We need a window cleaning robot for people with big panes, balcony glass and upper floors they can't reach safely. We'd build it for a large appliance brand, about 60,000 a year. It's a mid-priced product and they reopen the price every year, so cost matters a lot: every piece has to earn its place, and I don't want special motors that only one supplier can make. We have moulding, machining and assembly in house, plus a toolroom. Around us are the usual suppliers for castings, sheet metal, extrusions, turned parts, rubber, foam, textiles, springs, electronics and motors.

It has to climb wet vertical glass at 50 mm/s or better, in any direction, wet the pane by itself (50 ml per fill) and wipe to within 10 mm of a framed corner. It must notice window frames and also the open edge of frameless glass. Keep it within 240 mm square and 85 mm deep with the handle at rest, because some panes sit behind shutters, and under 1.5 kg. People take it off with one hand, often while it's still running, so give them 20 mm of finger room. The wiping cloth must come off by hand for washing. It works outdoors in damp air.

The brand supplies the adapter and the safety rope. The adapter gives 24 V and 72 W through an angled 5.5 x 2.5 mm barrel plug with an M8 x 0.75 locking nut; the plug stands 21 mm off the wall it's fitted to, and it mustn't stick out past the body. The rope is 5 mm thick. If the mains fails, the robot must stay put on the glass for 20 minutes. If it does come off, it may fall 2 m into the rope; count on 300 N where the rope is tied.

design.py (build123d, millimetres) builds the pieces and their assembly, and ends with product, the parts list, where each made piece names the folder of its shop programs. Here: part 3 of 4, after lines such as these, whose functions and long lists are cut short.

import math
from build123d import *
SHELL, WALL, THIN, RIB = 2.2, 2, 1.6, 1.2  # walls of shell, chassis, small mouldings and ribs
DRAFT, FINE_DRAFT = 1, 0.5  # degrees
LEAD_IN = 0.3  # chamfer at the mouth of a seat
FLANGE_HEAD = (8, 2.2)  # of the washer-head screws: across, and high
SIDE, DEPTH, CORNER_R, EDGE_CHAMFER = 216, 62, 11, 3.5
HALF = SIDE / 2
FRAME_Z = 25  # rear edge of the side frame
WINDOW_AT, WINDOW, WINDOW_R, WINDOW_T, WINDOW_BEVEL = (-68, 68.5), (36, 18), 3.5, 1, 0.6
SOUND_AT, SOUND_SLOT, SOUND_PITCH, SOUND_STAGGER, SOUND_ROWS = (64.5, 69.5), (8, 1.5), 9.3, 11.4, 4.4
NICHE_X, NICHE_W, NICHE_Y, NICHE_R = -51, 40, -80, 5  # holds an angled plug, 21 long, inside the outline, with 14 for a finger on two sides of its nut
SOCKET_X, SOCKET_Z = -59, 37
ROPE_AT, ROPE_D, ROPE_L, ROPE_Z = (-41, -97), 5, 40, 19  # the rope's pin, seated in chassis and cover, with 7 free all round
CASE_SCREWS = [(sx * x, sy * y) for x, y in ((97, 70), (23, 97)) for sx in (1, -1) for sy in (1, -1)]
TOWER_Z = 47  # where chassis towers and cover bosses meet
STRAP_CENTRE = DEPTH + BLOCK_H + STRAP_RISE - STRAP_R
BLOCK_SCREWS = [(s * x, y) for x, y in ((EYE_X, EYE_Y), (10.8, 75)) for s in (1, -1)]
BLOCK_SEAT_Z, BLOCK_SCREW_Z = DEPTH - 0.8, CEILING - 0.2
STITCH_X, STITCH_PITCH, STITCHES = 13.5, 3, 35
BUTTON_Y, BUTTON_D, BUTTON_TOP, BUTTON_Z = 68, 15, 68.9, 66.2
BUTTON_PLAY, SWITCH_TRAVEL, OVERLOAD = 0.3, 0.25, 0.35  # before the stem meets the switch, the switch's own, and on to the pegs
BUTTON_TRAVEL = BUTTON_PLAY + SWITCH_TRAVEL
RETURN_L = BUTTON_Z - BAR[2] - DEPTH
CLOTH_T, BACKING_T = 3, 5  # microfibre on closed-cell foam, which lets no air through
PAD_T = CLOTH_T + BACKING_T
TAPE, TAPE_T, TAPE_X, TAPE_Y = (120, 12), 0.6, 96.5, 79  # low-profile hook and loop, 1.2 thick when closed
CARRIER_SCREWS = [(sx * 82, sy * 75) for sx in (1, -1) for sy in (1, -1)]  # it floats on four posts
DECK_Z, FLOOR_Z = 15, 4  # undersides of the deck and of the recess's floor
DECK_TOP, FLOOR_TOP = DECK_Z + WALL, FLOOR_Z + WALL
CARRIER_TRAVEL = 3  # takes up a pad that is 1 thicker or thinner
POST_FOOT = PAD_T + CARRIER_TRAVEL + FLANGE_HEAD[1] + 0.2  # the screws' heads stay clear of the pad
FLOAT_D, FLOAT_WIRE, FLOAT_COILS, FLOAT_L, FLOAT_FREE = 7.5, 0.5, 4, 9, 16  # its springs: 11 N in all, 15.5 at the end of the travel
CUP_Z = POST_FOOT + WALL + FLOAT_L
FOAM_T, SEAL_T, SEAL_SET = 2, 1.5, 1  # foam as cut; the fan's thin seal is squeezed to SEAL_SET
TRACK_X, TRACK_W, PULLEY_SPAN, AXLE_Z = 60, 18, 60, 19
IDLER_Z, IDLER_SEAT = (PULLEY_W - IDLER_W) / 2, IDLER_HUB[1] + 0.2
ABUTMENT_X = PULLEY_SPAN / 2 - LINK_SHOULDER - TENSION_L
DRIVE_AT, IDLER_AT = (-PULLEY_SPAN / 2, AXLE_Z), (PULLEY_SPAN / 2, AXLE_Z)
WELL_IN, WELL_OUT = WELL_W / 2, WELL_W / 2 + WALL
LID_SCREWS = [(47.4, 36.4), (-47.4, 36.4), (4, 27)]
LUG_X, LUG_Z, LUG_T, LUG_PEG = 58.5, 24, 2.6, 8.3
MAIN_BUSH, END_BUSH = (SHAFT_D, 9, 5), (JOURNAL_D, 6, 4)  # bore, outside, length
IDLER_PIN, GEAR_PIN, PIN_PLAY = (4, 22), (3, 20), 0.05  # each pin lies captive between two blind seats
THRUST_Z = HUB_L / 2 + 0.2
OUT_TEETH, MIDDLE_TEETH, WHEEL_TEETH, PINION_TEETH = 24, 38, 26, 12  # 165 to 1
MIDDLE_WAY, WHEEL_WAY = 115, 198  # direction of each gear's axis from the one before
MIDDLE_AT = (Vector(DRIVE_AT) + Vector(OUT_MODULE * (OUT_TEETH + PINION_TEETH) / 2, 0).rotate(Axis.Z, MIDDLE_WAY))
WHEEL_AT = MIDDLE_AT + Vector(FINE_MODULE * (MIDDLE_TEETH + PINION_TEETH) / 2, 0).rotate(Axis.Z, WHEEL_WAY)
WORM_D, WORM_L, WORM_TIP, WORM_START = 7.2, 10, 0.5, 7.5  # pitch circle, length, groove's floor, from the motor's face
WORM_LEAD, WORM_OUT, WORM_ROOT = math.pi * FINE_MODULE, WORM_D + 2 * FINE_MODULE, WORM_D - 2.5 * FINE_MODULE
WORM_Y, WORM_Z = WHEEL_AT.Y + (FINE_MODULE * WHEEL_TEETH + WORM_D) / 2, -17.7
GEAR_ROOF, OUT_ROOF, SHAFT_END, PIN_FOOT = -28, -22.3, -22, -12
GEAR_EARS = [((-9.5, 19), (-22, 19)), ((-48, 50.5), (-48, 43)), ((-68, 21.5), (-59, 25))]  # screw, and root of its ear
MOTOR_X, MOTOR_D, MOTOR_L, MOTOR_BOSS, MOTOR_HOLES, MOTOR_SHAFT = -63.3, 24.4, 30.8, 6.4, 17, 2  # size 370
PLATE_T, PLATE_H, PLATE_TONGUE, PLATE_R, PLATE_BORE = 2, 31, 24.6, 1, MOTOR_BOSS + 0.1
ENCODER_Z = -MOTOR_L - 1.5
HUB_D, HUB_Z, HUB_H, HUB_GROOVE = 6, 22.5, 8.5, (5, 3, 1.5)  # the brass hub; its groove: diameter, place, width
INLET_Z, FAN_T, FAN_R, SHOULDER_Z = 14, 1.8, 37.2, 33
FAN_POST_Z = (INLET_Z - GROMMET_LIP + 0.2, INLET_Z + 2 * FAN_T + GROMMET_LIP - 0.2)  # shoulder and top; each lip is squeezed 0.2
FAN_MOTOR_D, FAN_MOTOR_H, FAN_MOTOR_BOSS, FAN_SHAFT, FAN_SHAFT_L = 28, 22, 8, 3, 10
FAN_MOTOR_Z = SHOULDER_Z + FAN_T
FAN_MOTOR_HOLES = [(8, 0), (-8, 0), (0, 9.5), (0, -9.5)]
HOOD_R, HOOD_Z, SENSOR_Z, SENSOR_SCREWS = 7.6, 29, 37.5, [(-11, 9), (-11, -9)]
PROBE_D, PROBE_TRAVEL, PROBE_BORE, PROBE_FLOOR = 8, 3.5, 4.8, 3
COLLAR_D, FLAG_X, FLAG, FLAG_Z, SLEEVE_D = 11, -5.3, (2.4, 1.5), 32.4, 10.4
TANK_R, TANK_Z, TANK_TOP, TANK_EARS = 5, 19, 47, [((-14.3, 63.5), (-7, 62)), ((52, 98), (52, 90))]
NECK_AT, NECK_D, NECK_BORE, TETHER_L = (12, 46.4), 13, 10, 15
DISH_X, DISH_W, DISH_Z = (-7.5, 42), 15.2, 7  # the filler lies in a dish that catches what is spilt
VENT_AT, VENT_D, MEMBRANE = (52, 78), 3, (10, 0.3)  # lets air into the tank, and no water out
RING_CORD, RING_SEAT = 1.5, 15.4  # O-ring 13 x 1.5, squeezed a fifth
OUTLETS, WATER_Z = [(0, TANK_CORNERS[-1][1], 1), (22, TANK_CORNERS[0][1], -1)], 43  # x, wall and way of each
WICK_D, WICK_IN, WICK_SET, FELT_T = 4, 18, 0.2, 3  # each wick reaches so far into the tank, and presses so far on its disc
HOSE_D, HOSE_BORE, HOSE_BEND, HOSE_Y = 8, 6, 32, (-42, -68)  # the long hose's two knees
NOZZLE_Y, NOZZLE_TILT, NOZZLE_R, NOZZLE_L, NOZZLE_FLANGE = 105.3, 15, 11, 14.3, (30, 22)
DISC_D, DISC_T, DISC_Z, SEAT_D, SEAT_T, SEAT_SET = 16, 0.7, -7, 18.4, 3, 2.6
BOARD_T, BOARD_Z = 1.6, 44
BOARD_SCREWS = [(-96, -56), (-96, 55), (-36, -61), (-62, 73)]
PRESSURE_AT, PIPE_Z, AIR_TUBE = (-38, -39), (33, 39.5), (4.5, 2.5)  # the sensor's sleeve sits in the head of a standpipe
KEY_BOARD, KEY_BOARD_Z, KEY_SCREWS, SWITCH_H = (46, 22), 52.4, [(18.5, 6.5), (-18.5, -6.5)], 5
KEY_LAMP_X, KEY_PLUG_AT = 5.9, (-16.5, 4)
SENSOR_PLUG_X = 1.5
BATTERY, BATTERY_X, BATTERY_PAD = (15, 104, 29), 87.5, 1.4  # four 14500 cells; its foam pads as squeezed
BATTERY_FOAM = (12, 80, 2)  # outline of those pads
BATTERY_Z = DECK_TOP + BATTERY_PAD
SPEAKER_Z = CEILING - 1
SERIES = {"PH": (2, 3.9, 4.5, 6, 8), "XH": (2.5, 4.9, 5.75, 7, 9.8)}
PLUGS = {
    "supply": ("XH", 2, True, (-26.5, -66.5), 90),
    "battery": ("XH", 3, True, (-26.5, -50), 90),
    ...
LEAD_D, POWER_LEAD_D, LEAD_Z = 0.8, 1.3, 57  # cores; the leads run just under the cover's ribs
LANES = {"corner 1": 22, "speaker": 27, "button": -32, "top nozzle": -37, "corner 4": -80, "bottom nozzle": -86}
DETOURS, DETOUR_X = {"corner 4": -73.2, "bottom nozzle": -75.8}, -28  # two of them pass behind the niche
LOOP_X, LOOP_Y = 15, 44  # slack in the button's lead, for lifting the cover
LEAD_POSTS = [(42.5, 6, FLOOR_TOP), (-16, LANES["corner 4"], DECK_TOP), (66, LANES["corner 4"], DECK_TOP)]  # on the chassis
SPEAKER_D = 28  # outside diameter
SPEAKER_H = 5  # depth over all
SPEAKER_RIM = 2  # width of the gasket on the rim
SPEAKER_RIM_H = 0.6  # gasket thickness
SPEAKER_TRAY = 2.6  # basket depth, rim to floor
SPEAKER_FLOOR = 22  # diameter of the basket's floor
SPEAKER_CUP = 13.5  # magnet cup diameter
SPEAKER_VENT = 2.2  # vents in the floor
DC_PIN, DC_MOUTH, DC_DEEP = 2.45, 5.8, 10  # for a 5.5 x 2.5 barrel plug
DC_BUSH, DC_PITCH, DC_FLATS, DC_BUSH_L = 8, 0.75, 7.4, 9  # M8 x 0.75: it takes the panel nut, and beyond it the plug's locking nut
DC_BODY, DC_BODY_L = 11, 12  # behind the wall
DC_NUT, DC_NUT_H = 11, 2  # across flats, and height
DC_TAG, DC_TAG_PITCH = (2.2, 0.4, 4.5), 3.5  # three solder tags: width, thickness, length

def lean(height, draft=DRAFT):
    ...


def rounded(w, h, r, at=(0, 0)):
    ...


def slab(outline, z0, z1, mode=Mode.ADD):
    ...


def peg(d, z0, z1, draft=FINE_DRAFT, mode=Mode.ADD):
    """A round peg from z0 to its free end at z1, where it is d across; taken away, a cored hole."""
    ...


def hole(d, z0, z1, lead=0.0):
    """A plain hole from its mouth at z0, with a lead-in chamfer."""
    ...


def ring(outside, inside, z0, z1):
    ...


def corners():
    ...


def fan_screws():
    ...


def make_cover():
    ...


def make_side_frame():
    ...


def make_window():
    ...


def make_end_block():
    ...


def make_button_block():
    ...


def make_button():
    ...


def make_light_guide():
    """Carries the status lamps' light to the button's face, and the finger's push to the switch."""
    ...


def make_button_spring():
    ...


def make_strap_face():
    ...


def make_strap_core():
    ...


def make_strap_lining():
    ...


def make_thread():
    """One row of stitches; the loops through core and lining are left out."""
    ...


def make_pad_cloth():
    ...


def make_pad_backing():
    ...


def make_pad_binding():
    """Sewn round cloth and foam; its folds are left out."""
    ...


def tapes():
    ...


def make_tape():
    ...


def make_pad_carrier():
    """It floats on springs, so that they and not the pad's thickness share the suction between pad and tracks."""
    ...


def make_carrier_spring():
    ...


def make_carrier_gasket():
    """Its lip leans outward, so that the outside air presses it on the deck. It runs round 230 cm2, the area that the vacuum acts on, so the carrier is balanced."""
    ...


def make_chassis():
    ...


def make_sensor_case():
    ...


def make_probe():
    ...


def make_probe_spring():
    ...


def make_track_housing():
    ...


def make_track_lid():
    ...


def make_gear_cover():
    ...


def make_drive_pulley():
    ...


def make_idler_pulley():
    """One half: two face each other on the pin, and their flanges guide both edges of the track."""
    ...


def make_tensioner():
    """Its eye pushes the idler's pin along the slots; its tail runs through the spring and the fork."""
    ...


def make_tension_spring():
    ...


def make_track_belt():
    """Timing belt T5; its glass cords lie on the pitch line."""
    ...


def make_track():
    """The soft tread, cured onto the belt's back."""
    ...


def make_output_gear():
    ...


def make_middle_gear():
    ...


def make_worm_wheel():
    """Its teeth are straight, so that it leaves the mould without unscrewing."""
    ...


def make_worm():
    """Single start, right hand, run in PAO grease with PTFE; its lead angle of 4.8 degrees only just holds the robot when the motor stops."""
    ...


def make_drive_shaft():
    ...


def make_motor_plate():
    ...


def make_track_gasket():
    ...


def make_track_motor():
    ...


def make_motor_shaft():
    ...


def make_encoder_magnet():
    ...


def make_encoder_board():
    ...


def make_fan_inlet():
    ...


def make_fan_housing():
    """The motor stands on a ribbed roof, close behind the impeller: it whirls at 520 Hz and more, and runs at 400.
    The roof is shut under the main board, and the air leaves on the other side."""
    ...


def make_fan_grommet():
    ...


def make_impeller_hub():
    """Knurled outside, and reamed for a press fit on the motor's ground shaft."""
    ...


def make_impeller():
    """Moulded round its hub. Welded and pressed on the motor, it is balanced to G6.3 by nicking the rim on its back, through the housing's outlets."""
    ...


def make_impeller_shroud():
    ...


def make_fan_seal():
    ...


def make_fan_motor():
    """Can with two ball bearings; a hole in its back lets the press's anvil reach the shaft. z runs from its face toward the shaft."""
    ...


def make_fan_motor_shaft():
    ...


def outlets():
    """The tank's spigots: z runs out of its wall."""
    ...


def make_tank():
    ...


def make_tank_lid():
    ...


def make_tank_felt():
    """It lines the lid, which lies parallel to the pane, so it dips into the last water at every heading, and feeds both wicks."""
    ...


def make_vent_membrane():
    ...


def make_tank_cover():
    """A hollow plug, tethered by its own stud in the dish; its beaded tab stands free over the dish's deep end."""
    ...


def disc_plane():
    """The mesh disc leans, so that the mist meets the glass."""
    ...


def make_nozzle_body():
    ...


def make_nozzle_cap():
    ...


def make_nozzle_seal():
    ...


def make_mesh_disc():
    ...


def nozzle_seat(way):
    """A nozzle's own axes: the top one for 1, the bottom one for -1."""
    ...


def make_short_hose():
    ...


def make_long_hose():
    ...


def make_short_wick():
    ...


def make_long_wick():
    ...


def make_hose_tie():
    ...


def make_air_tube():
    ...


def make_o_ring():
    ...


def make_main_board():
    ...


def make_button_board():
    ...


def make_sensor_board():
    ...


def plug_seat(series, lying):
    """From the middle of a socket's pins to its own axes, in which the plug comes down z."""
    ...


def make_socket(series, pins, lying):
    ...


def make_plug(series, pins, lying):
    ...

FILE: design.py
def make_light_barrier():
    with BuildPart() as barrier:
        slab(rounded(4.2, 6.4, 0.3), 0, -5.4)
        slab(rounded(5, 3, 0.1), -1.4, -5.4, Mode.SUBTRACT)
    return barrier.part


def make_pressure_sensor():
    with BuildPart() as sensor:
        slab(rounded(7, 7, 0.4), 0, -3.5)
        peg(AIR_TUBE[1] + 0.4, -3.5, -9.5)
        chamfer(sensor.edges().group_by(Axis.Z)[0], 0.5)
        hole(1.2, -9.5, -2)
    return sensor.part


def make_switch_body():
    with BuildPart() as body:
        slab(rounded(6, 6, 0.3), 0, 3.5)
        with GridLocations(7.4, 4.5, 2, 2):
            slab(rounded(1.6, 0.7, 0.1), 0, 0.3)
        hole(3.7, 3.5, 2.7 - SWITCH_TRAVEL)
    return body.part


def make_switch_button():
    with BuildPart() as button:
        peg(3.5, 2.7, SWITCH_H, 0)
        chamfer(button.edges().group_by(Axis.Z)[-1], 0.15)
    return button.part


def make_battery():
    thick, long, high = BATTERY
    with BuildPart() as pack:
        with BuildSketch(Plane.XZ):
            with Locations((0, high / 2)):
                RectangleRounded(thick, high, 6.5)
        extrude(amount=long / 2, both=True)
    return pack.part


def make_battery_pad():
    with BuildPart() as pad:
        slab(rounded(*BATTERY_FOAM), 0, FOAM_T)
    return pad.part


def make_speaker_basket():
    a, b, g = SPEAKER_D / 2 - SPEAKER_RIM - 0.8, SPEAKER_FLOOR / 2, -SPEAKER_RIM_H
    with BuildPart() as basket:
        with BuildSketch(Plane.XZ):  # 0.5 mm sheet, pressed to a tray with a flat rim
            with BuildLine():
                Polyline((0, -SPEAKER_TRAY), (b, -SPEAKER_TRAY), (a, g), (SPEAKER_D / 2, g), (SPEAKER_D / 2, g - 0.5), (a + 0.5, g - 0.5), (b + 0.4, -SPEAKER_TRAY - 0.5), (0, -SPEAKER_TRAY - 0.5), close=True)
            make_face()
        revolve(axis=Axis.Z)
        with PolarLocations((SPEAKER_CUP + SPEAKER_FLOOR) / 4, 6):
            Cylinder(SPEAKER_VENT / 2, 100, mode=Mode.SUBTRACT)
        with Locations((0, 0, -SPEAKER_H)):
            Cylinder(SPEAKER_CUP / 2, SPEAKER_H - SPEAKER_TRAY, align=(Align.CENTER, Align.CENTER, Align.MIN))  # the magnet in its cup
        fillet(basket.edges().group_by(Axis.Z)[0], 0.5)
    return basket.part


def make_speaker_cone():
    a, g, c = SPEAKER_D / 2 - SPEAKER_RIM, -SPEAKER_RIM_H, SPEAKER_CUP * 0.36
    roll, low = 0.07 * SPEAKER_D, -SPEAKER_TRAY + 0.6
    with BuildPart() as cone:
        with BuildSketch(Plane.XZ):  # rim, roll, cone and dome: one curve drawn twice, 0.25 mm apart
            with BuildLine():
                for up in (0, 0.25):
                    Line((a - 0.02, g + up), (a - 0.8, g + up))
                    ThreePointArc((a - 0.8, g + up), (a - 0.8 - roll / 2, g + up + 0.1 * roll), (a - 0.8 - roll, g + up))
                    Line((a - 0.8 - roll, g + up), (c, low + up))
                    ThreePointArc((c, low + up), (c / 2, low + up + 0.19 * c), (0, low + up + 0.25 * c))
                Line((a - 0.02, g), (a - 0.02, g + 0.25))
                Line((0, low + 0.25 * c), (0, low + 0.25 * c + 0.25))
            make_face()
        revolve(axis=Axis.Z)
    return cone.part


def make_speaker_gasket():
    with BuildPart() as gasket:
        Cylinder(SPEAKER_D / 2, SPEAKER_RIM_H, align=(Align.CENTER, Align.CENTER, Align.MAX))
        Cylinder(SPEAKER_D / 2 - SPEAKER_RIM, SPEAKER_RIM_H, align=(Align.CENTER, Align.CENTER, Align.MAX), mode=Mode.SUBTRACT)
    return gasket.part


def make_speaker_terminals():
    wide = (SPEAKER_FLOOR - SPEAKER_CUP) / 2 - 0.6
    with BuildPart() as terminals:
        with Locations((0, -(SPEAKER_FLOOR + SPEAKER_CUP) / 4, -SPEAKER_TRAY - 0.5)):
            Box(SPEAKER_CUP * 0.38, wide, 0.6, align=(Align.CENTER, Align.CENTER, Align.MAX))
        with Locations((-SPEAKER_CUP * 0.1, -(SPEAKER_FLOOR + SPEAKER_CUP) / 4, -SPEAKER_TRAY - 1.1), (SPEAKER_CUP * 0.1, -(SPEAKER_FLOOR + SPEAKER_CUP) / 4, -SPEAKER_TRAY - 1.1)):
            Cylinder(min(wide, SPEAKER_CUP * 0.2) * 0.4, 0.2, align=(Align.CENTER, Align.CENTER, Align.MAX))  # solder
    return terminals.part


def make_dc_socket():
    """It goes in from inside; z = 0 is the wall's outer face."""
    with BuildPart() as body:
        peg(DC_BUSH, -WALL, DC_BUSH_L - WALL, 0)
        chamfer(body.edges().group_by(Axis.Z)[-1], LEAD_IN)
        Box(2 * DC_BUSH, DC_FLATS, 2 * DC_BUSH_L, mode=Mode.INTERSECT)  # two flats keep it from turning
        peg(DC_BODY, -WALL, -WALL - DC_BODY_L, 0)
        hole(DC_MOUTH, DC_BUSH_L - WALL, DC_BUSH_L - WALL - DC_DEEP)
    return body.part


def make_dc_socket_contacts():
    wide, _, long = DC_TAG
    floor, back = DC_BUSH_L - WALL - DC_DEEP, -WALL - DC_BODY_L
    with BuildPart() as metal:
        peg(DC_PIN, floor, floor + DC_DEEP - 1, 0)
        fillet(metal.edges().group_by(Axis.Z)[-1], 0.7)
        with Locations((0, 0, back - long / 2)), GridLocations(0, DC_TAG_PITCH, 1, 3):
            Box(*DC_TAG)
        with Locations(Pos(0, 0, back - 0.65 * long) * Rot(90, 0, 0)):
            Cylinder(0.28 * wide, DC_BODY, mode=Mode.SUBTRACT)  # wire eyes
    return metal.part


# Standard parts


def make_nut(d, across, high):
    with BuildPart() as nut:
        with BuildSketch():
            RegularPolygon(across / 2, 6, major_radius=False, rotation=30)
            Circle(d / 2, mode=Mode.SUBTRACT)
        extrude(amount=high)
    return nut.part


def make_flange_screw(d, length):
    """Thread-forming, with its washer formed on the head."""
    across, high = FLANGE_HEAD
    with BuildPart() as screw:
        add(make_screw(d, length))
        peg(across, 0, 0.3 * high, 0)
    return screw.part


def make_screw(d, length, tapping=True):
    head, high, point = (1.9 * d, 0.83 * d, 0.8 * d) if tapping else (5.6, 2.4, 0.36)
    with BuildPart() as screw:
        with BuildSketch(Plane.XZ):
            tip = 0.1 * d if tapping else d / 2 - point
            Polygon((0, -length), (tip, -length), (d / 2, point - length), (d / 2, 0), (head / 2, 0), (head / 2, 0.55 * high), (0.32 * head, high), (0, high), align=None)
        revolve(axis=Axis.Z)
        with Locations((0, 0, high)), PolarLocations(0, 2, angular_range=180):
            Box(0.5 * head, 0.12 * head, high, mode=Mode.SUBTRACT)
    return screw.part


def make_pin(d, length):
    with BuildPart() as pin:
        peg(d, 0, length, 0)
        chamfer(pin.edges().filter_by(GeomType.CIRCLE), d / 10)
    return pin.part


def make_bush(bore, outside, length):
    with BuildPart() as bush:
        ring(outside, bore, 0, length)
        chamfer(bush.edges().filter_by(GeomType.CIRCLE), LEAD_IN)
    return bush.part



STAND = Pos(0, 0, HALF) * Rot(90, 0, 0)
FLIP = Rot(180, 0, 0)
ENDS = [STAND * Rot(0, 0, turn) for turn in (0, 180)]
UNITS = [end * Pos(TRACK_X, 0, 0) * Plane.YZ.location for end in ENDS]  # right, left
MOTOR_SEAT = Plane(origin=(MOTOR_X, WORM_Y, WORM_Z), x_dir=(0, -1, 0), z_dir=(1, 0, 0)).location
CORNERS = [STAND * place for place in corners().locations]
NOZZLES = [STAND * nozzle_seat(way) for _, _, way in OUTLETS]  # top, bottom
SPIGOTS = [STAND * place for place in outlets().locations] + [nozzle * Pos(0, 0, -NOZZLE_L) * FLIP for nozzle in NOZZLES]
TAPES = [STAND * place for place in tapes().locations]
IDLER_HALVES = [Pos(*IDLER_AT, -IDLER_Z), Pos(*IDLER_AT, IDLER_Z) * FLIP]  # inner, outer
TENSION_SEAT = Pos(ABUTMENT_X, AXLE_Z) * Rot(0, 90, 0)
FAN_MOTOR = STAND * Pos(0, 0, FAN_MOTOR_Z) * FLIP
DC_SEAT = STAND * Pos(SOCKET_X, NICHE_Y - lean(SOCKET_Z - FRAME_Z, FINE_DRAFT), SOCKET_Z) * Rot(90 + FINE_DRAFT, 0, 0)
SPEAKER_SEAT = STAND * Pos(*SOUND_AT, SPEAKER_Z)
KEY_SEAT = STAND * Pos(0, BUTTON_Y, KEY_BOARD_Z)
KEY_PLUG = KEY_SEAT * Pos(*KEY_PLUG_AT, BOARD_T) * Rot(0, 0, -90)
SENSOR_PLUGS = [corner * Pos(SENSOR_PLUG_X, 0, SENSOR_Z + BOARD_T) * Rot(0, 0, 90) for corner in CORNERS]
# Every connector: its kind, its place and the board that it is soldered to
CONNECTORS = {name: (plug[:3], STAND * Pos(*plug[3], BOARD_Z + BOARD_T) * Rot(0, 0, plug[4]), "Main board-1") for name, plug in PLUGS.items()}
CONNECTORS |= {f"sensor {k}": (("PH", 3, False), place, f"Sensor board-{k}") for k, place in enumerate(SENSOR_PLUGS, 1)}
CONNECTORS["switch"] = (("PH", 5, True), KEY_PLUG, "Button board-1")


def meshed(turn, teeth, way, other):
    """The turn of a gear of other teeth that lies in the direction way from one so turned."""
    return way + 180 + 180 / other - (turn - way) * teeth / other


MIDDLE_TURN = meshed(0, OUT_TEETH, MIDDLE_WAY, PINION_TEETH)
WHEEL_TURN = meshed(MIDDLE_TURN, MIDDLE_TEETH, WHEEL_WAY, PINION_TEETH)
WORM_TURN = -360 * (WHEEL_AT.X - MOTOR_X - WORM_START) / WORM_LEAD + (WHEEL_TURN - 90) * WHEEL_TEETH


def point(place, *xyz):
    return list((place * Pos(*xyz)).position)


def way(place, *xyz):
    return list((place * Pos(*xyz)).position - place.position)


def copies(name, count, first=1):
    return [f"{name}-{k}" for k in range(first, first + count)]


def kind_name(series, pins, lying):
    return f"{series}{pins}{' side' * lying}"


def connectors(make, *kind):
    piece = make(*kind)
    return [place * piece for its, place, _ in CONNECTORS.values() if its == kind]


def connector(name, part):
    """The copy that is the socket or the plug of that connector."""
    alike = [key for key, (kind, _, _) in CONNECTORS.items() if kind == CONNECTORS[name][0]]
    return f"{kind_name(*CONNECTORS[name][0])} {part}-{alike.index(name) + 1}"


def plug_end(name):
    """Where the lead leaves that plug, with z along it."""
    (series, _, lying), place, _ = CONNECTORS[name]
    return place * plug_seat(series, lying) * Pos(0, 0, SERIES[series][4])


def own(place, *xyz):
    """A point on a placed piece, in the robot's own axes."""
    return (STAND.inverse() * place * Pos(*(xyz or (0, 0, 0)))).position


def lead(d, colours, *knees):
    """A bundle of cores, one of each colour, through knees in the robot's axes; no core bends tighter than three diameters."""
    colours = colours.split()
    spread = d / 2 / math.sin(math.pi / len(colours))
    knees = [Vector(point(STAND, *Vector(knee))) for knee in knees]
    runs = [(b - a).normalized() for a, b in zip(knees, knees[1:])]
    cores = []
    for k, colour in enumerate(colours):
        aside = Plane(knees[0], z_dir=runs[0]).x_dir.rotate(Axis((0, 0, 0), runs[0]), 360 * k / len(colours)) * spread
        through = [(knees[0] + aside, runs[0])]
        for knee, before, after in zip(knees[1:], runs, runs[1:]):
            back = (3.05 * d + spread) * math.tan(math.radians(before.get_angle(after)) / 2)
            through.append((knee - before * back + aside, before))
            aside = aside.rotate(Axis((0, 0, 0), before.cross(after)), before.get_angle(after))
            through.append((knee + after * back + aside, after))
        through.append((knees[-1] + aside, runs[-1]))
        cores.append({"d": d, "finish": f"{colour} rubber", "through": [["frame", list(at), list(along)] for at, along in through]})
    return cores


def overhead(name, *knees):
    """From an upright plug up to the leads' level, and on through knees; None keeps the plug's x or y."""
    start = own(plug_end(name))
    knees = [(start.X if k[0] is None else k[0], start.Y if k[1] is None else k[1], *(k[2:] or (LEAD_Z,))) for k in knees]
    return [start, (start.X, start.Y, LEAD_Z), *knees]


def detour(name):
    """Knees of a lead that passes behind the niche and then takes its lane."""
    return (None, DETOURS[name]), (DETOUR_X, DETOURS[name]), (DETOUR_X + DETOURS[name] - LANES[name], LANES[name])


def nozzle_lead(nozzle):
    return [own(nozzle * disc_plane(), 0, y, z) for y, z in ((15.1, 2.1), (6, 2.1), (4.4, DISC_T / 2 + 0.3))]


def put(names, place, xyz, travel):
    return {"put": [names] if isinstance(names, str) else names, "from": way(place, *xyz), "travel": travel}


def from_front(names, travel=70):
    return put(names, STAND, (0, 0, 1), travel)


def from_glass(names, travel=70):
    return put(names, STAND, (0, 0, -1), travel)


def track_unit_steps(k):
    unit, motor = UNITS[k - 1], UNITS[k - 1] * MOTOR_SEAT
    outside = lambda names: put(names, unit, (0, 0, 1), 45)
    inside = lambda names: put(names, unit, (0, 0, -1), 45)
    front = lambda names: put(names, motor, (0, 0, 1), 25)
    return [
        {"group": f"lid {k}", "steps": [{"put": [f"Track lid-{k}"]}, inside(f"End bush-{k}")]},
        {"group": f"track {k}", "steps": [{"put": [f"Track belt-{k}"]}, outside(f"Track-{k}")]},
        {"group": f"tensioner {k}", "steps": [{"put": [f"Tensioner-{k}"]}, put(f"Tension spring-{k}", unit, (-1, 0, 0), 25)]},
        {"group": f"motor {k}", "steps": [
            {"put": [f"Track motor-{k}", f"Motor shaft-{k}", f"Encoder board-{k}", f"Encoder magnet-{k}"]},
            front(f"Motor plate-{k}"), front(copies("Motor screw", 2, 2 * k - 1)), front(f"Worm-{k}")]},
        {"group": f"track unit {k}", "steps": [
            {"put": [f"Track housing-{k}"]}, inside(f"Main bush-{k}"), inside(copies("Gear pin", 2, 2 * k - 1)),
            outside(f"Idler pin-{k}"), inside(f"Drive shaft-{k}"), outside(f"Drive pulley-{k}"), outside(f"Idler pulley-{2 * k - 1}"),
            outside(f"@tensioner {k}"), outside(f"@track {k}"), outside(f"Idler pulley-{2 * k}"), outside(f"@lid {k}"), outside(copies("Lid screw", 3, 3 * k - 2)),
            # worm, gears and pins get 0.5 g of PAO grease with PTFE, NLGI 2, before the cover goes on
            inside(f"Output gear-{k}"), inside(f"Worm wheel-{k}"), inside(f"@motor {k}"), inside(f"Middle gear-{k}"),
            inside(f"Gear cover-{k}"), inside(copies("Gear cover screw", 3, 3 * k - 2))]},
    ]


def nozzle_steps(k):
    front = lambda names: put(names, NOZZLES[k - 1], (0, 0, 1), 20)
    return [
        # the closed silicone ring is stretched over the disc
        {"group": f"disc {k}", "steps": [{"put": [f"Mesh disc-{k}"]}, {"put": [f"Nozzle seal-{k}"], "in_place": "opened"}]},
        {"group": f"nozzle {k}", "steps": [{"put": [f"Nozzle body-{k}"]}, front(f"@disc {k}"), front(f"Nozzle cap-{k}")]},
    ]


def sensor_steps(k):
    return {"group": f"sensor board {k}", "steps": [{"put": [f"Sensor board-{k}"]}, from_glass(f"Light barrier-{k}", 10), from_front(connector(f"sensor {k}", "socket"), 10)]}


def plug_in(name):
    return put(connector(name, "plug"), plug_end(name), (0, 0, 1), 7)


def made(material, finish, **more):
    return {"material": material, "finish": finish, **more}


def bought(name, material, finish, grams, **more):
    return {"bought": name, "material": material, "finish": finish, "grams": grams, **more}


def tapped(d, pitch, z0, z1, places=((0, 0),), male=False):
    return [{"male": male, "d": d, "pitch": pitch, "from": [*at, z0], "to": [*at, z1]} for at in places]


if __name__ == "__main__":
    screw_29, screw_26, screw_22 = make_screw(2.9, 9.5), make_screw(2.6, 8), make_screw(2.2, 6.5)
    long_screw, motor_screw, flange_screw = make_screw(2.6, 16), make_screw(3, 5, False), make_flange_screw(2.6, 8)
    track_belt, tensioner, tension_spring = make_track_belt(), make_tensioner(), make_tension_spring()
    carrier_spring, fan_grommet = make_carrier_spring(), make_fan_grommet()
    thread, tape, battery_pad, hose_tie = make_thread(), make_tape(), make_battery_pad(), make_hose_tie()
    track_housing, track_lid, gear_cover, track_gasket = make_track_housing(), make_track_lid(), make_gear_cover(), make_track_gasket()
    track, drive_pulley, idler_pulley, drive_shaft = make_track(), make_drive_pulley(), make_idler_pulley(), make_drive_shaft()
    output_gear, middle_gear, worm_wheel, worm = make_output_gear(), make_middle_gear(), make_worm_wheel(), make_worm()

    main_bush, end_bush, idler_pin, gear_pin = make_bush(*MAIN_BUSH), make_bush(*END_BUSH), make_pin(*IDLER_PIN), make_pin(*GEAR_PIN)
    motor_plate, track_motor, motor_shaft = make_motor_plate(), make_track_motor(), make_motor_shaft()
    encoder_board, encoder_magnet = make_encoder_board(), make_encoder_magnet()
    sensor_case, probe, probe_spring = make_sensor_case(), make_probe(), make_probe_spring()
    sensor_board, light_barrier = make_sensor_board(), make_light_barrier()
    nozzle_body, nozzle_cap, nozzle_seal, mesh_disc = make_nozzle_body(), make_nozzle_cap(), make_nozzle_seal(), make_mesh_disc()
    lug_top = LUG_Z + LUG_T + lean(WELL_IN, FINE_DRAFT)

    assembly = Compound(children=[
        STAND * make_chassis(),  # Chassis-1
        STAND * make_side_frame(),  # Side frame-1
        STAND * make_cover(),  # Cover-1
        *[STAND * Pos(*at, TOWER_Z - WALL) * FLIP * screw_29 for at in CASE_SCREWS],  # Case screw
        STAND * Pos(*WINDOW_AT, DEPTH - WINDOW_T) * make_window(),  # Window-1
        STAND * make_button_block(),  # Button block-1
        ENDS[1] * make_end_block(),  # End block-1
        *[end * Pos(*at, BLOCK_SCREW_Z) * FLIP * screw_22 for end in ENDS for at in BLOCK_SCREWS],  # Handle screw
        STAND * Pos(0, 0, STRAP_CENTRE) * make_strap_face(),  # Strap face-1
        STAND * Pos(0, 0, STRAP_CENTRE) * make_strap_core(),  # Strap core-1
        STAND * Pos(0, 0, STRAP_CENTRE) * make_strap_lining(),  # Strap lining-1
        *[end * Pos(STITCH_X, 0, STRAP_CENTRE) * thread for end in ENDS],  # Stitching
        STAND * Pos(0, BUTTON_Y) * make_button(),  # Button-1
        STAND * Pos(0, BUTTON_Y) * make_light_guide(),  # Light guide-1
        STAND * Pos(0, BUTTON_Y, DEPTH) * make_button_spring(),  # Button spring-1
        KEY_SEAT * make_button_board(),  # Button board-1
        KEY_SEAT * Pos(0, 0, BOARD_T) * make_switch_body(),  # Switch body-1
        KEY_SEAT * Pos(0, 0, BOARD_T) * make_switch_button(),  # Switch plunger-1
        *[KEY_SEAT * Pos(*at) * FLIP * screw_22 for at in KEY_SCREWS],  # Button board screw
        SPEAKER_SEAT * make_speaker_basket(),  # Speaker basket-1
        SPEAKER_SEAT * make_speaker_cone(),  # Speaker cone-1
        SPEAKER_SEAT * make_speaker_gasket(),  # Speaker gasket-1
        SPEAKER_SEAT * make_speaker_terminals(),  # Speaker terminals-1
        STAND * make_pad_carrier(),  # Pad carrier-1
        STAND * make_carrier_gasket(),  # Carrier gasket-1
        *[STAND * Pos(*at, CUP_Z - FLOAT_L) * carrier_spring for at in CARRIER_SCREWS],  # Carrier spring
        *[STAND * Pos(*at, POST_FOOT) * FLIP * flange_screw for at in CARRIER_SCREWS],  # Carrier screw
        *[place * Pos(0, 0, PAD_T + TAPE_T) * tape for place in TAPES],  # Hook tape
        *[place * Pos(0, 0, PAD_T) * tape for place in TAPES],  # Loop tape
        STAND * Pos(0, 0, CLOTH_T) * make_pad_backing(),  # Pad backing-1
        STAND * make_pad_cloth(),  # Pad cloth-1
        STAND * make_pad_binding(),  # Pad binding-1
        *[end * Pos(TRACK_X, 0, FLOOR_TOP) * track_gasket for end in ENDS],  # Track gasket
        *[unit * track_housing for unit in UNITS],  # Track housing
        *[end * Pos(TRACK_X, y, lug_top) * screw_29 for end in ENDS for y in (LUG_X, -LUG_X)],  # Track unit screw
        *[unit * track_lid for unit in UNITS],  # Track lid
        *[unit * Pos(*at, WELL_OUT) * screw_26 for unit in UNITS for at in LID_SCREWS],  # Lid screw
        *[unit * gear_cover for unit in UNITS],  # Gear cover
        *[unit * Pos(*at, -WELL_OUT - WALL) * FLIP * screw_26 for unit in UNITS for at, _ in GEAR_EARS],  # Gear cover screw
        *[unit * Pos(0, AXLE_Z) * track for unit in UNITS],  # Track
        *[unit * Pos(0, AXLE_Z) * track_belt for unit in UNITS],  # Track belt
        *[unit * Pos(*DRIVE_AT) * drive_pulley for unit in UNITS],  # Drive pulley
        *[unit * half * idler_pulley for unit in UNITS for half in IDLER_HALVES],  # Idler pulley
        *[unit * Pos(*IDLER_AT) * tensioner for unit in UNITS],  # Tensioner
        *[unit * TENSION_SEAT * tension_spring for unit in UNITS],  # Tension spring
        *[unit * Pos(*IDLER_AT, -IDLER_PIN[1] / 2) * idler_pin for unit in UNITS],  # Idler pin
        *[unit * Pos(*DRIVE_AT) * drive_shaft for unit in UNITS],  # Drive shaft
        *[unit * Pos(*DRIVE_AT, -WELL_OUT) * main_bush for unit in UNITS],  # Main bush
        *[unit * Pos(*DRIVE_AT, THRUST_Z) * end_bush for unit in UNITS],  # End bush
        *[unit * Pos(*DRIVE_AT) * output_gear for unit in UNITS],  # Output gear
        *[unit * Pos(MIDDLE_AT) * Rot(0, 0, MIDDLE_TURN) * middle_gear for unit in UNITS],  # Middle gear
        *[unit * Pos(WHEEL_AT) * Rot(0, 0, WHEEL_TURN) * worm_wheel for unit in UNITS],  # Worm wheel
        *[unit * Pos(at.X, at.Y, PIN_FOOT) * FLIP * gear_pin for unit in UNITS for at in (MIDDLE_AT, WHEEL_AT)],  # Gear pin
        *[unit * MOTOR_SEAT * Pos(0, 0, WORM_START) * Rot(0, 0, WORM_TURN) * worm for unit in UNITS],  # Worm
        *[unit * MOTOR_SEAT * motor_plate for unit in UNITS],  # Motor plate
        *[unit * MOTOR_SEAT * Pos(x * MOTOR_HOLES / 2, 0, PLATE_T) * motor_screw for unit in UNITS for x in (1, -1)],  # Motor screw
        *[unit * MOTOR_SEAT * track_motor for unit in UNITS],  # Track motor
        *[unit * MOTOR_SEAT * motor_shaft for unit in UNITS],  # Motor shaft
        *[unit * MOTOR_SEAT * encoder_board for unit in UNITS],  # Encoder board
        *[unit * MOTOR_SEAT * encoder_magnet for unit in UNITS],  # Encoder magnet
        STAND * Pos(0, 0, FLOOR_TOP) * make_fan_seal(),  # Fan seal-1
        STAND * make_fan_inlet(),  # Fan inlet-1
        STAND * make_fan_housing(),  # Fan housing-1
        *[STAND * place * Pos(0, 0, INLET_Z) * fan_grommet for place in fan_screws().locations],  # Fan grommet
        *[STAND * place * Pos(0, 0, FAN_POST_Z[1]) * flange_screw for place in fan_screws().locations],  # Fan screw
        FAN_MOTOR * make_fan_motor(),  # Fan motor-1
        FAN_MOTOR * make_fan_motor_shaft(),  # Fan motor shaft-1
        *[STAND * Pos(*at, SHOULDER_Z) * FLIP * motor_screw for at in FAN_MOTOR_HOLES],  # Fan motor screw
        STAND * make_impeller(),  # Impeller-1
        STAND * make_impeller_shroud(),  # Impeller shroud-1
        STAND * Pos(0, 0, HUB_Z) * make_impeller_hub(),  # Impeller hub-1
        *[corner * probe for corner in CORNERS],  # Probe
        *[corner * Pos(0, 0, PROBE_FLOOR) * probe_spring for corner in CORNERS],  # Probe spring
        *[corner * sensor_case for corner in CORNERS],  # Sensor case
        *[corner * Pos(0, 0, SENSOR_Z) * sensor_board for corner in CORNERS],  # Sensor board
        *[corner * Pos(FLAG_X, 0, SENSOR_Z) * light_barrier for corner in CORNERS],  # Light barrier
        *[corner * Pos(*at, SENSOR_Z + BOARD_T) * long_screw for corner in CORNERS for at in SENSOR_SCREWS],  # Sensor screw
        STAND * make_tank(),  # Tank-1
        STAND * make_tank_lid(),  # Tank lid-1
        STAND * Pos(0, 0, TANK_TOP - FELT_T) * make_tank_felt(),  # Tank felt-1
        STAND * Pos(*VENT_AT, TANK_TOP + THIN) * make_vent_membrane(),  # Vent membrane-1
        *[STAND * Pos(*at, TANK_TOP + THIN) * screw_26 for at, _ in TANK_EARS],  # Tank screw
        STAND * Pos(*NECK_AT, DISH_Z + WALL + RING_CORD / 2) * make_o_ring(),  # Neck O-ring-1
        STAND * Pos(*NECK_AT, DISH_Z) * make_tank_cover(),  # Tank cover-1
        *[nozzle * nozzle_body for nozzle in NOZZLES],  # Nozzle body
        *[nozzle * nozzle_cap for nozzle in NOZZLES],  # Nozzle cap
        *[nozzle * disc_plane() * nozzle_seal for nozzle in NOZZLES],  # Nozzle seal
        *[nozzle * disc_plane() * mesh_disc for nozzle in NOZZLES],  # Mesh disc
        STAND * make_short_hose(),  # Short hose-1
        STAND * make_long_hose(),  # Long hose-1
        STAND * make_short_wick(),  # Short wick-1
        STAND * make_long_wick(),  # Long wick-1
        *[place * hose_tie for place in SPIGOTS],  # Hose tie
        STAND * Pos(0, 0, BOARD_Z) * make_main_board(),  # Main board-1
        *[STAND * Pos(*at, BOARD_Z + BOARD_T) * screw_26 for at in BOARD_SCREWS],  # Main board screw
        STAND * Pos(*PRESSURE_AT, BOARD_Z) * make_pressure_sensor(),  # Pressure sensor-1
        STAND * Pos(*PRESSURE_AT) * make_air_tube(),  # Pressure tube-1
        STAND * Pos(BATTERY_X, 0, BATTERY_Z) * make_battery(),  # Battery-1
        *[STAND * Pos(BATTERY_X, 0, z) * battery_pad for z in (DECK_TOP, BATTERY_Z + BATTERY[2])],  # Battery pad
        DC_SEAT * make_dc_socket(),  # DC socket-1
        DC_SEAT * make_dc_socket_contacts(),  # DC socket contacts-1
        DC_SEAT * make_nut(DC_BUSH, DC_NUT, DC_NUT_H),  # DC socket nut-1
        STAND * Pos(*ROPE_AT, ROPE_Z) * make_pin(ROPE_D, ROPE_L),  # Rope pin-1
        *connectors(make_socket, "XH", 2, True),  # XH2 side socket
        *connectors(make_plug, "XH", 2, True),  # XH2 side plug
        *connectors(make_socket, "XH", 3, True),  # XH3 side socket
        *connectors(make_plug, "XH", 3, True),  # XH3 side plug
        *connectors(make_socket, "PH", 2, False),  # PH2 socket
        *connectors(make_plug, "PH", 2, False),  # PH2 plug
        *connectors(make_socket, "PH", 3, False),  # PH3 socket
        *connectors(make_plug, "PH", 3, False),  # PH3 plug
        *connectors(make_socket, "PH", 5, False),  # PH5 socket
        *connectors(make_plug, "PH", 5, False),  # PH5 plug
        *connectors(make_socket, "PH", 5, True),  # PH5 side socket
        *connectors(make_plug, "PH", 5, True),  # PH5 side plug
        *connectors(make_socket, "PH", 6, False),  # PH6 socket
        *connectors(make_plug, "PH", 6, False),  # PH6 plug
    ])

    WHITE, GREY, BLACK, NATURAL = "#f1efec plastic", "#c6c4c4 plastic", "black plastic", "#e8e4d8 plastic"
    TAN, PAD_GREY, FOAM = "#b8621f leather", "#c4c1c2", "black rubber"
    MADE = {
        "Chassis": made("PC-ABS", GREY), "Side frame": made("ABS", WHITE), "Cover": made("ABS", WHITE),
        "Window": made("PC", BLACK), "Button block": made("ABS", WHITE), "End block": made("ABS", WHITE),
        "Strap face": made("leather", TAN), "Strap core": made("PET", "#a5561a plastic", flexible=True), "Strap lining": made("leather", TAN),
        "Button": made("ABS", WHITE), "Light guide": made("PC", "#2a6cff plastic"), "Button spring": made("stainless steel 304", "stainless steel"),
        "Pad carrier": made("ABS", GREY), "Carrier gasket": made("rubber EPDM", FOAM), "Carrier spring": made("stainless steel 304", "stainless steel"),
        "Pad backing": made("foam", PAD_GREY), "Pad cloth": made("fabric", PAD_GREY),
        "Track gasket": made("foam", FOAM), "Track housing": made("PA6-GF30", BLACK), "Track lid": made("PA6-GF30", BLACK),
        "Gear cover": made("PA6-GF30", BLACK), "Track": made("rubber EPDM", "#3a3a3c rubber"),
        "Drive pulley": made("acetal (POM)", NATURAL), "Idler pulley": made("acetal (POM)", NATURAL),
        "Tensioner": made("PA6-GF30", BLACK), "Tension spring": made("stainless steel 304", "stainless steel"),
        "Drive shaft": made("stainless steel 303", "stainless steel"), "Output gear": made("acetal (POM)", NATURAL),
        "Middle gear": made("PA6", "#d9cfae plastic"), "Worm wheel": made("acetal (POM)", NATURAL),
        "Worm": made("brass C360", "brass"), "Motor plate": made("galvanised steel DX51D", "zinc steel"),
        "Fan seal": made("foam", FOAM), "Fan inlet": made("PBT-GF30", BLACK), "Fan housing": made("PBT-GF30", BLACK),
        "Impeller": made("PA6-GF30", "#55585c plastic"), "Impeller shroud": made("PA6-GF30", "#55585c plastic"), "Impeller hub": made("brass C360", "brass"),
        "Probe": made("acetal (POM)", "#55585c plastic"), "Probe spring": made("stainless steel 304", "stainless steel"),
        "Sensor case": made("ABS", "#4a4a4c plastic"),
        "Tank": made("ABS", "#cfe0ea plastic"), "Tank lid": made("ABS", "#cfe0ea plastic"), "Tank cover": made("silicone", "#8d9094 rubber"), "Tank felt": made("felt", "white"),
        "Nozzle body": made("ABS", GREY), "Nozzle cap": made("ABS", GREY), "Nozzle seal": made("silicone", "#8d9094 rubber"),
        "Battery pad": made("foam", FOAM),
        "Main board": made("FR4", "green"), "Button board": made("FR4", "green"), "Sensor board": made("FR4", "green"),
    }
    TRACK_MOTOR = "brushed DC motor 370, 24 V, 7800 rpm, 4.5 mN m, knurled shaft, with two-channel Hall encoder"
    FAN_MOTOR_NAME = "brushless blower motor 28 x 22, inner rotor, four poles, six slots, 24 V 2 A, 24000 rpm at 14 mN m, ground shaft 3 with its rear end open"
    SWITCH, DC_SOCKET = "tactile switch 6 x 6 x 5, surface mount, 2.6 N", "locking DC barrel socket 5.5 x 2.5, bush M8 x 0.75, 24 V 5 A"
    SPEAKER = "small loudspeaker 28 x 5, 8 ohm, 0.5 W"
    TAPE_NAME = "low-profile hook-and-loop tape 12 x 120, moulded self-adhesive hooks and knitted loops, 1.2 thick when closed"
    HOSE, WICK = "silicone hose 6 x 8", "polyester fibre wick 4"
    FLANGE_SCREW = bought("washer-head thread-forming screw 2.6 x 8, head 8", "stainless steel A2", "stainless steel", 0.7, threads=tapped(2.6, -0.9, 0, -8, male=True))
    RUSTLESS = {"material": "stainless steel A2"}
    BOUGHT = {
        **dict.fromkeys(("Case screw", "Track unit screw"), {"bought": "TAPPING 2.9x9.5"}),
        **dict.fromkeys(("Lid screw", "Gear cover screw", "Tank screw", "Main board screw"), {"bought": "TAPPING 2.6x8"}),
        **dict.fromkeys(("Handle screw", "Button board screw"), {"bought": "TAPPING 2.2x6.5"}),
        "Sensor screw": {"bought": "TAPPING 2.6x16"}, "Carrier screw": FLANGE_SCREW, "Fan screw": FLANGE_SCREW,
        # The motors' screws come with a locking patch on the thread, which the standard's name leaves out
        **dict.fromkeys(("Motor screw", "Fan motor screw"), {"bought": "ISO7045 M3x5", **RUSTLESS}),
        "Neck O-ring": {"bought": "ORING 13x1.5"}, "Fan grommet": bought("rubber vibration grommet, bore 5.4, groove 7.4 x 3.6", "rubber EPDM", FOAM, 0.3),
        "Track belt": bought("timing belt T5, 18 wide, endless, 210 long, 42 teeth, glass cords", "rubber CR", FOAM, 7.5),
        "Idler pin": {"bought": "ISO2338 4x22", **RUSTLESS}, "Gear pin": {"bought": "ISO2338 3x20"}, "Rope pin": {"bought": "ISO2338 5x40", **RUSTLESS},
        "Main bush": bought("sintered bronze bush 5 x 9 x 5", "sintered bronze SINT-A50, oil-soaked", "bronze", 1.45),
        "End bush": bought("sintered bronze bush 3 x 6 x 4", "sintered bronze SINT-A50, oil-soaked", "bronze", 0.55),
        "Track motor": bought(TRACK_MOTOR, "steel", "zinc steel", 50, threads=tapped(3, 0.5, 0, -3.5, [(x * MOTOR_HOLES / 2, 0) for x in (1, -1)])),
        "Motor shaft": bought(TRACK_MOTOR, "steel", "steel", 1.3),
        "Encoder board": bought(TRACK_MOTOR, "epoxy board", "green", 1.5), "Encoder magnet": bought(TRACK_MOTOR, "ferrite", BLACK, 1.2),
        "Fan motor": bought(FAN_MOTOR_NAME, "steel", "zinc steel", 51, threads=tapped(3, 0.5, 0, -4, FAN_MOTOR_HOLES)),
        "Fan motor shaft": bought(FAN_MOTOR_NAME, "stainless steel 420", "stainless steel", 1.7),
        "Switch body": bought(SWITCH, "pa6", BLACK, 0.25), "Switch plunger": bought(SWITCH, "pom", "grey plastic", 0.034),
        "DC socket": bought(DC_SOCKET, "brass, nickel-plated, round a plastic insulator", "nickel", 4.5, threads=tapped(DC_BUSH, DC_PITCH, -WALL, DC_BUSH_L - WALL, male=True)),
        "DC socket contacts": bought(DC_SOCKET, "brass, nickel-plated", "nickel", 0.55),
        "DC socket nut": bought(DC_SOCKET, "brass, nickel-plated", "nickel", 0.9, threads=tapped(DC_BUSH, DC_PITCH, 0, DC_NUT_H)),
        "Battery": bought("lithium-ion battery pack 4 x 14500, 14.8 V 1000 mAh, 3 C, with protection board and thermistor", "lithium-ion cells in shrink sleeve", "#2f6fb5 plastic", 94),
        "Speaker basket": bought(SPEAKER, "zinc steel", "zinc steel", 5.2), "Speaker cone": bought(SPEAKER, "paper or polyester film", "black", 0.16, flexible=True),
        "Speaker gasket": bought(SPEAKER, "grey board", "grey", 0.08), "Speaker terminals": bought(SPEAKER, "epoxy board with solder pads", "green", 0.03),
        "Light barrier": bought("slotted light barrier ITR20403, 3 mm gap", "pc", BLACK, 0.2),
        "Pressure sensor": bought("pressure sensor XGZP6859D, 0 to -5 kPa, 3.3 V", "pps", BLACK, 0.5),
        "Mesh disc": bought("ultrasonic mesh atomiser disc 16, 160 kHz, 1.5 W", "stainless steel 316 and piezo ceramic", "stainless steel", 0.8),
        "Vent membrane": bought("self-adhesive vent patch 10, waterproof membrane on a polyester backing", "polyester", "white", 0.02),
        "Short hose": bought(HOSE + ", 21 long", "silicone", "#dfe3e4 rubber", 0.5, tube=HOSE_D),
        "Long hose": bought(HOSE + ", 134 long", "silicone", "#dfe3e4 rubber", 3.4, tube=HOSE_D),
        "Short wick": bought(WICK + ", 48 long", "felt", "white", 0.15), "Long wick": bought(WICK + ", 161 long", "felt", "white", 0.5),
        "Pressure tube": bought("silicone hose 2.5 x 4.5, 6.5 long", "silicone", "#dfe3e4 rubber", 0.08, tube=AIR_TUBE[0]),
        "Hose tie": bought("cable tie 2.5 x 100, nylon, 80 N", "pa6", NATURAL, 0.12, flexible=True),
        "Hook tape": bought(TAPE_NAME, "nylon fabric", "white", 0.7), "Loop tape": bought(TAPE_NAME, "nylon fabric", "white", 0.6),
        "Pad binding": bought("microfibre binding tape, 12 wide as sewn", "fabric", PAD_GREY, 4),
        "Stitching": bought("polyester sewing thread, 0.7", "polyester thread", "#7a3c12", 0.05, flexible=True),
        **{f"{kind_name(*kind)} {part}": bought(f"JST {kind[0]} connector, {kind[1]} pins, {'side' if kind[2] else 'top'} entry, {3 if kind[0] == 'XH' else 2} A, header and plug", "pa66", NATURAL, round(0.08 * kind[1], 2))
           for kind, _, _ in CONNECTORS.values() for part in ("socket", "plug")},
    }

    SIDES = {1: "right", 2: "left"}
    hinge = lambda name, place: {"name": name, "type": "hinge", "on": "frame", "moves": name, "at": list(place.position), "axis": way(place, 0, 0, 1)}
    MOTOR_ENDS = [own(unit * MOTOR_SEAT, -9.7, 0, ENCODER_Z - 2.7) for unit in UNITS]
    SENSOR_ENDS = [overhead(f"sensor {k}")[::-1] for k in (1, 2, 3, 4)]
    SUPPLY, CHARGE, PHASES, SWITCH_END = (own(plug_end(name)) for name in ("supply", "battery", "fan", "switch"))
    TAGS, TERMINALS = own(DC_SEAT, 1.1, 0, -16.5), Vector(SOUND_AT[0], SOUND_AT[1] - 8.9, SPEAKER_Z - 3.9)

    product = {
        "name": "Square window cleaning robot",
        "yearly": 60000,
        "pieces": {name: {"folder": name.lower().replace(" ", "_"), **piece} for name, piece in MADE.items()} | BOUGHT,
        "bodies": {
            "frame": ["Chassis-1"],
            **{name: parts for k, side in SIDES.items() for name, parts in {
                f"{side} track": [f"Drive pulley-{k}", f"Drive shaft-{k}", f"Output gear-{k}"],
                f"{side} idler": [f"Idler pulley-{2 * k - 1}"],
                f"{side} outer idler": [f"Idler pulley-{2 * k}"],
                f"{side} middle gear": [f"Middle gear-{k}"],
                f"{side} worm wheel": [f"Worm wheel-{k}"],
                f"{side} rotor": [f"Motor shaft-{k}", f"Encoder magnet-{k}", f"Worm-{k}"]}.items()},
            "fan": ["Fan motor shaft-1", "Impeller hub-1", "Impeller-1", "Impeller shroud-1"],
            "pad": ["Pad carrier-1", "Carrier gasket-1", *copies("Hook tape", 4), *copies("Loop tape", 4), "Pad backing-1", "Pad cloth-1", "Pad binding-1"],
            **{f"probe {k}": [f"Probe-{k}"] for k in (1, 2, 3, 4)},
            "button": ["Button-1", "Light guide-1"],
            "switch": ["Switch plunger-1"],
        },
        # Window, vent patch, hook tapes, battery pads and the gaskets of tracks and carrier are self-adhesive.
        # The welds are ultrasonic, and their faces are drawn as welded, without the ridges that melt
        # The tank's cover is a soft plug that is pulled by its tab, the hoses are pushed over spigots, and the stitches go through all three layers
        "joins": [
            *[[f"{a}-{k}", f"{b}-{k}", how] for k in (1, 2) for a, b, how in (
                ("Main bush", "Track housing", "press"), ("End bush", "Track lid", "press"),
                ("Worm", "Motor shaft", "press"), ("Track", "Track belt", "overmould"), ("Nozzle cap", "Nozzle body", "weld"))],
            ["Impeller-1", "Impeller hub-1", "overmould"], ["Impeller hub-1", "Fan motor shaft-1", "press"],
            ["Impeller shroud-1", "Impeller-1", "weld"], ["Tank lid-1", "Tank-1", "weld"], ["Tank cover-1", "Tank-1", "press"],
            ["Vent membrane-1", "Tank lid-1", "glue"], ["Window-1", "Cover-1", "glue"], ["Speaker gasket-1", "Cover-1", "glue"], ["Button-1", "Light guide-1", "glue"],
            ["Strap face-1", "Strap core-1", "glue"], ["Strap core-1", "Strap lining-1", "glue"], *[[row, "Strap face-1", "sew"] for row in copies("Stitching", 2)],
            ["Pad cloth-1", "Pad backing-1", "sew"], ["Pad binding-1", "Pad cloth-1", "sew"], *[[strip, "Pad backing-1", "sew"] for strip in copies("Loop tape", 4)],
            *[[strip, "Pad carrier-1", "glue"] for strip in (*copies("Hook tape", 4), "Carrier gasket-1")],
            ["Battery pad-1", "Chassis-1", "glue"], ["Battery pad-2", "Battery-1", "glue"], *[[gasket, "Chassis-1", "glue"] for gasket in copies("Track gasket", 2)],
            ["Short hose-1", "Tank-1", "press"], ["Short hose-1", "Nozzle body-1", "press"], ["Long hose-1", "Tank-1", "press"], ["Long hose-1", "Nozzle body-2", "press"],
            *[[f"{length} wick-1", seat, "press"] for k, length in enumerate(("Short", "Long"), 1) for seat in ("Tank-1", f"Nozzle body-{k}")],
            *[[tie, ("Short hose-1", "Long hose-1")[k % 2], "clamp"] for k, tie in enumerate(copies("Hose tie", 4))],
            ["Pressure tube-1", "Chassis-1", "press"], ["Pressure tube-1", "Pressure sensor-1", "press"],
            ["Pressure sensor-1", "Main board-1", "solder"], ["Switch body-1", "Button board-1", "solder"],
            *[[f"Light barrier-{k}", f"Sensor board-{k}", "solder"] for k in (1, 2, 3, 4)],
            *[[connector(name, "socket"), board, "solder"] for name, (_, _, board) in CONNECTORS.items()],
        ],
        "joints": [
            *[hinge(f"{side} {name}", UNITS[k - 1] * place) for k, side in SIDES.items() for name, place in (
                ("track", Pos(*DRIVE_AT)), ("idler", IDLER_HALVES[0]), ("outer idler", Pos(*IDLER_AT, IDLER_Z)), ("middle gear", Pos(MIDDLE_AT.X, MIDDLE_AT.Y, WORM_Z)),
                ("worm wheel", Pos(WHEEL_AT.X, WHEEL_AT.Y, WORM_Z)), ("rotor", MOTOR_SEAT))],
            hinge("fan", FAN_MOTOR),
            {**hinge("pad", STAND * Pos(0, 0, POST_FOOT)), "type": "slide", "range": [0, CARRIER_TRAVEL]},
            *[{**hinge(f"probe {k}", corner * Pos(0, 0, DECK_Z)), "type": "slide", "range": [0, PROBE_TRAVEL]} for k, corner in enumerate(CORNERS, 1)],
            {**hinge("button", STAND * Pos(0, BUTTON_Y, BUTTON_TOP) * FLIP), "type": "slide", "range": [0, BUTTON_TRAVEL]},
            {**hinge("switch", KEY_SEAT * Pos(0, 0, BOARD_T + SWITCH_H) * FLIP), "type": "slide", "range": [0, SWITCH_TRAVEL]},
        ],
        "stops": [
            *[{"joint": f"probe {k}", "at": at, "between": [f"Probe-{k}", other]} for k in (1, 2, 3, 4) for at, other in ((0, "Chassis-1"), (PROBE_TRAVEL, f"Sensor case-{k}"))],
            {"joint": "pad", "at": 0, "between": ["Pad carrier-1", "Carrier screw-1"]},
            {"joint": "pad", "at": CARRIER_TRAVEL, "between": ["Pad carrier-1", "Chassis-1"]},
            {"joint": "button", "at": 0, "between": ["Light guide-1", "Button block-1"]},
            {"joint": "button", "at": BUTTON_TRAVEL, "between": ["Light guide-1", "Switch plunger-1"]},
            {"joint": "switch", "at": SWITCH_TRAVEL, "between": ["Switch plunger-1", "Switch body-1"]},
        ],
        "followers": [{"joint": "switch", "between": ["Switch plunger-1", "Light guide-1"], "toward": -1}],
        "bends": [["Carrier gasket-1", "Chassis-1"]],
        "couples": [couple for k, side in SIDES.items() for couple in (
            *[{"follows": f"{side} {half}", "drive": f"{side} track", "between": [f"Idler pulley-{n}", f"Drive pulley-{k}"], "belt": f"Track belt-{k}"}
              for half, n in (("idler", 2 * k - 1), ("outer idler", 2 * k))],
            {"follows": f"{side} middle gear", "drive": f"{side} track", "ratio": -OUT_TEETH / PINION_TEETH, "between": [f"Middle gear-{k}", f"Output gear-{k}"]},
            {"follows": f"{side} worm wheel", "drive": f"{side} middle gear", "ratio": -MIDDLE_TEETH / PINION_TEETH, "between": [f"Worm wheel-{k}", f"Middle gear-{k}"]},
            {"follows": f"{side} rotor", "drive": f"{side} worm wheel", "ratio": WHEEL_TEETH, "between": [f"Worm-{k}", f"Worm wheel-{k}"]})],
        "springs": [
            *[{"copy": f"Probe spring-{k}", "from": ["frame", point(corner, 0, 0, HOOD_Z)], "to": [f"probe {k}", point(corner, 0, 0, PROBE_FLOOR)]} for k, corner in enumerate(CORNERS, 1)],
            *[{"copy": f"Carrier spring-{k}", "from": ["frame", point(STAND, *at, CUP_Z)], "to": ["pad", point(STAND, *at, CUP_Z - FLOAT_L)]} for k, at in enumerate(CARRIER_SCREWS, 1)],
            {"copy": "Button spring-1", "from": ["frame", point(STAND, 0, BUTTON_Y, DEPTH)], "to": ["button", point(STAND, 0, BUTTON_Y, DEPTH + RETURN_L)]},
        ],
        # Tracks: 4.5 mN m at 6500 rpm through 165 to 1; the greased worm (friction 0.08) and two spur stages pass 44 %. 59 mm/s; the bridge's current limit sets the peak.
        # At a window frame they slip at 0.23 N m or more, which the controller reads at the shunts.
        # Fan: 24000 rpm, 81 m/s at the blades' ends, 3700 Pa without losses and 3000 with them; 2.3 litres a second through the cloth and 1.6 past the neck ask 0.012 N m.
        "drives": [
            *[{"joint": f"{side} track", "by": [f"Track motor-{k}", f"Motor shaft-{k}"], "rated": 0.32, "peak": 0.5, "speed": 236} for k, side in SIDES.items()],
            {"joint": "fan", "by": ["Fan motor-1", "Fan motor shaft-1"], "rated": 0.014, "peak": 0.016, "speed": 144000},
        ],
        # Rails. 24 V, 3 A: adapter, DC socket, supply lead, J1, fuse 4 A. It feeds both track bridges, the piezo drivers and the
        # CN3704 charger (16.8 V, 0.3 A), which ends the charge and watches the pack's thermistor by itself.
        # Hold rail, 2 A: 24 V through a diode, or 20 V from the battery (battery lead, J2, fuse 4 A) through the XL6019 step-up converter: fan driver and 5 V converter.
        # On the battery the controller holds 2200 Pa (51 N, a grip of 21 N against a weight of 13) with 28 W from the pack, 2.3 A at most, for 32 minutes when new and 25 when worn.
        # 5 V, 1 A: amplifier. 3.3 V, 0.25 A: controller, radio, sensors, encoders, lamps.
        # Track motors, 0.28 A at the limit: DRV8870 bridges, six-core leads that also carry the Hall encoders, J4 and J5.
        # Fan motor, 1.6 A a phase at 800 Hz: DRV10983 sensorless driver, three-core lead, J3. Light barriers: three-core leads, J6 to J9.
        # Mesh discs, 1.4 W: a transistor and choke each, two-core leads, J10 and J11; a shunt tells a dry disc. Speaker: PAM8302A, J12. Button and lamps: J13.
        # The button stops the drives through the controller; if the mains fails the tracks lose their rail and the fan runs on.
        "cables": [
            *lead(POWER_LEAD_D, "red black", TAGS, TAGS + (9, 0, 0), (TAGS.X + 15, SUPPLY.Y, TAGS.Z), (SUPPLY.X + 6, SUPPLY.Y, TAGS.Z), SUPPLY + (6, 0, 0), SUPPLY),
            *lead(POWER_LEAD_D, "red white black", CHARGE, CHARGE + (6, 0, 0), (8, -34, 53), (66, -34, 53), (76, -45, 53), (BATTERY_X, -45, 53), (BATTERY_X, -45, BATTERY_Z + BATTERY[2])),
            *lead(POWER_LEAD_D, "red yellow blue", PHASES, PHASES + (7, 0, 0), (0, -20, 53), (0, -FAN_MOTOR_D / 2, 53)),
            *[core for side, end in zip(SIDES.values(), MOTOR_ENDS) for core in lead(
                LEAD_D, "red black yellow green blue white", *overhead(f"{side} motor", (end.X, None), (end.X, 0.7 * end.Y), (end.X, 0.8 * end.Y, 55), (end.X, end.Y, 55)), end)],
            *lead(LEAD_D, "red white black", *overhead("corner 1", (-40, None), (-30, LANES["corner 1"]), (20, LANES["corner 1"]), (32, LEAD_POSTS[0][1]), (77, LEAD_POSTS[0][1]), (77, 42), (88, 53), (88, 88)), *SENSOR_ENDS[0]),
            *lead(LEAD_D, "red white black", *overhead("corner 2", (None, 84)), *SENSOR_ENDS[1]),
            *lead(LEAD_D, "red white black", *overhead("corner 3", (None, -84)), *SENSOR_ENDS[2]),
            *lead(LEAD_D, "red white black", *overhead("corner 4", *detour("corner 4"), (80, LANES["corner 4"])), *SENSOR_ENDS[3]),
            *lead(LEAD_D, "red black", *overhead("top nozzle", (LANES["top nozzle"], None), (LANES["top nozzle"], 86), (0, 86)), *nozzle_lead(NOZZLES[0])),
            *lead(LEAD_D, "red black", *overhead("bottom nozzle", *detour("bottom nozzle"), (0, LANES["bottom nozzle"])), *nozzle_lead(NOZZLES[1])),
            *lead(LEAD_D, "red black", *overhead("speaker", (-44, None), (-38, LANES["speaker"]), (TERMINALS.X, LANES["speaker"]), (TERMINALS.X, 40), (TERMINALS.X, 50, 51), (TERMINALS.X, TERMINALS.Y, 51)), TERMINALS),
            *lead(LEAD_D, "red blue orange white black", *overhead("button", (LOOP_X, None), (LOOP_X, LOOP_Y), (LANES["button"], LOOP_Y), (LANES["button"], 62), (LANES["button"], SWITCH_END.Y, SWITCH_END.Z)), SWITCH_END),
        ],
        "order": [
            *track_unit_steps(1), *track_unit_steps(2), *nozzle_steps(1), *nozzle_steps(2), *[sensor_steps(k) for k in (1, 2, 3, 4)],
            {"group": "impeller", "steps": [{"put": ["Impeller hub-1"]}, from_glass("Impeller-1", 15), from_glass("Impeller shroud-1", 15)]},

            {"group": "fan", "steps": [
                {"put": ["Fan housing-1"]}, from_front(["Fan motor-1", "Fan motor shaft-1"], 20), from_glass(copies("Fan motor screw", 4), 30),
                # the impeller is pressed on to a gauge, with the shaft's rear end on an anvil, and balanced; the grommets are squeezed through both ears
                from_glass("@impeller"), from_glass("Fan inlet-1"), {"put": copies("Fan grommet", 4), "in_place": "threaded"}]},
            {"group": "spray", "steps": [
                {"put": ["Tank-1"]}, {"put": ["Short wick-1", "Long wick-1"], "in_place": "threaded"}, from_front("Tank felt-1", 10), from_front("Tank lid-1", 10), from_front("Vent membrane-1", 10),
                put("Short hose-1", NOZZLES[0], (0, 0, 1), 35), {"put": ["Long hose-1"], "in_place": "threaded"},
                *[put(f"@nozzle {k}", nozzle, (0, 0, 1), 20) for k, nozzle in enumerate(NOZZLES, 1)], {"put": copies("Hose tie", 4), "in_place": "tied"}]},
            {"group": "side frame", "steps": [
                {"put": ["Side frame-1"]}, put(["DC socket-1", "DC socket contacts-1"], DC_SEAT, (0, 0, -1), 25), put("DC socket nut-1", DC_SEAT, (0, 0, 1), 35)]},
            {"group": "main board", "steps": [{"put": ["Main board-1"]}, from_front([connector(name, "socket") for name in PLUGS], 10), from_glass("Pressure sensor-1", 10)]},
            {"group": "button board", "steps": [{"put": ["Button board-1"]}, from_front(["Switch body-1", "Switch plunger-1"], 10), from_front(connector("switch", "socket"), 10), plug_in("switch")]},
            {"group": "strap", "steps": [{"put": ["Strap lining-1"]}, from_front("Strap core-1", 20), from_front("Strap face-1", 20), {"put": copies("Stitching", 2), "in_place": "threaded"}]},
            {"group": "button", "steps": [{"put": ["Light guide-1"]}, from_front("Button-1", 10)]},
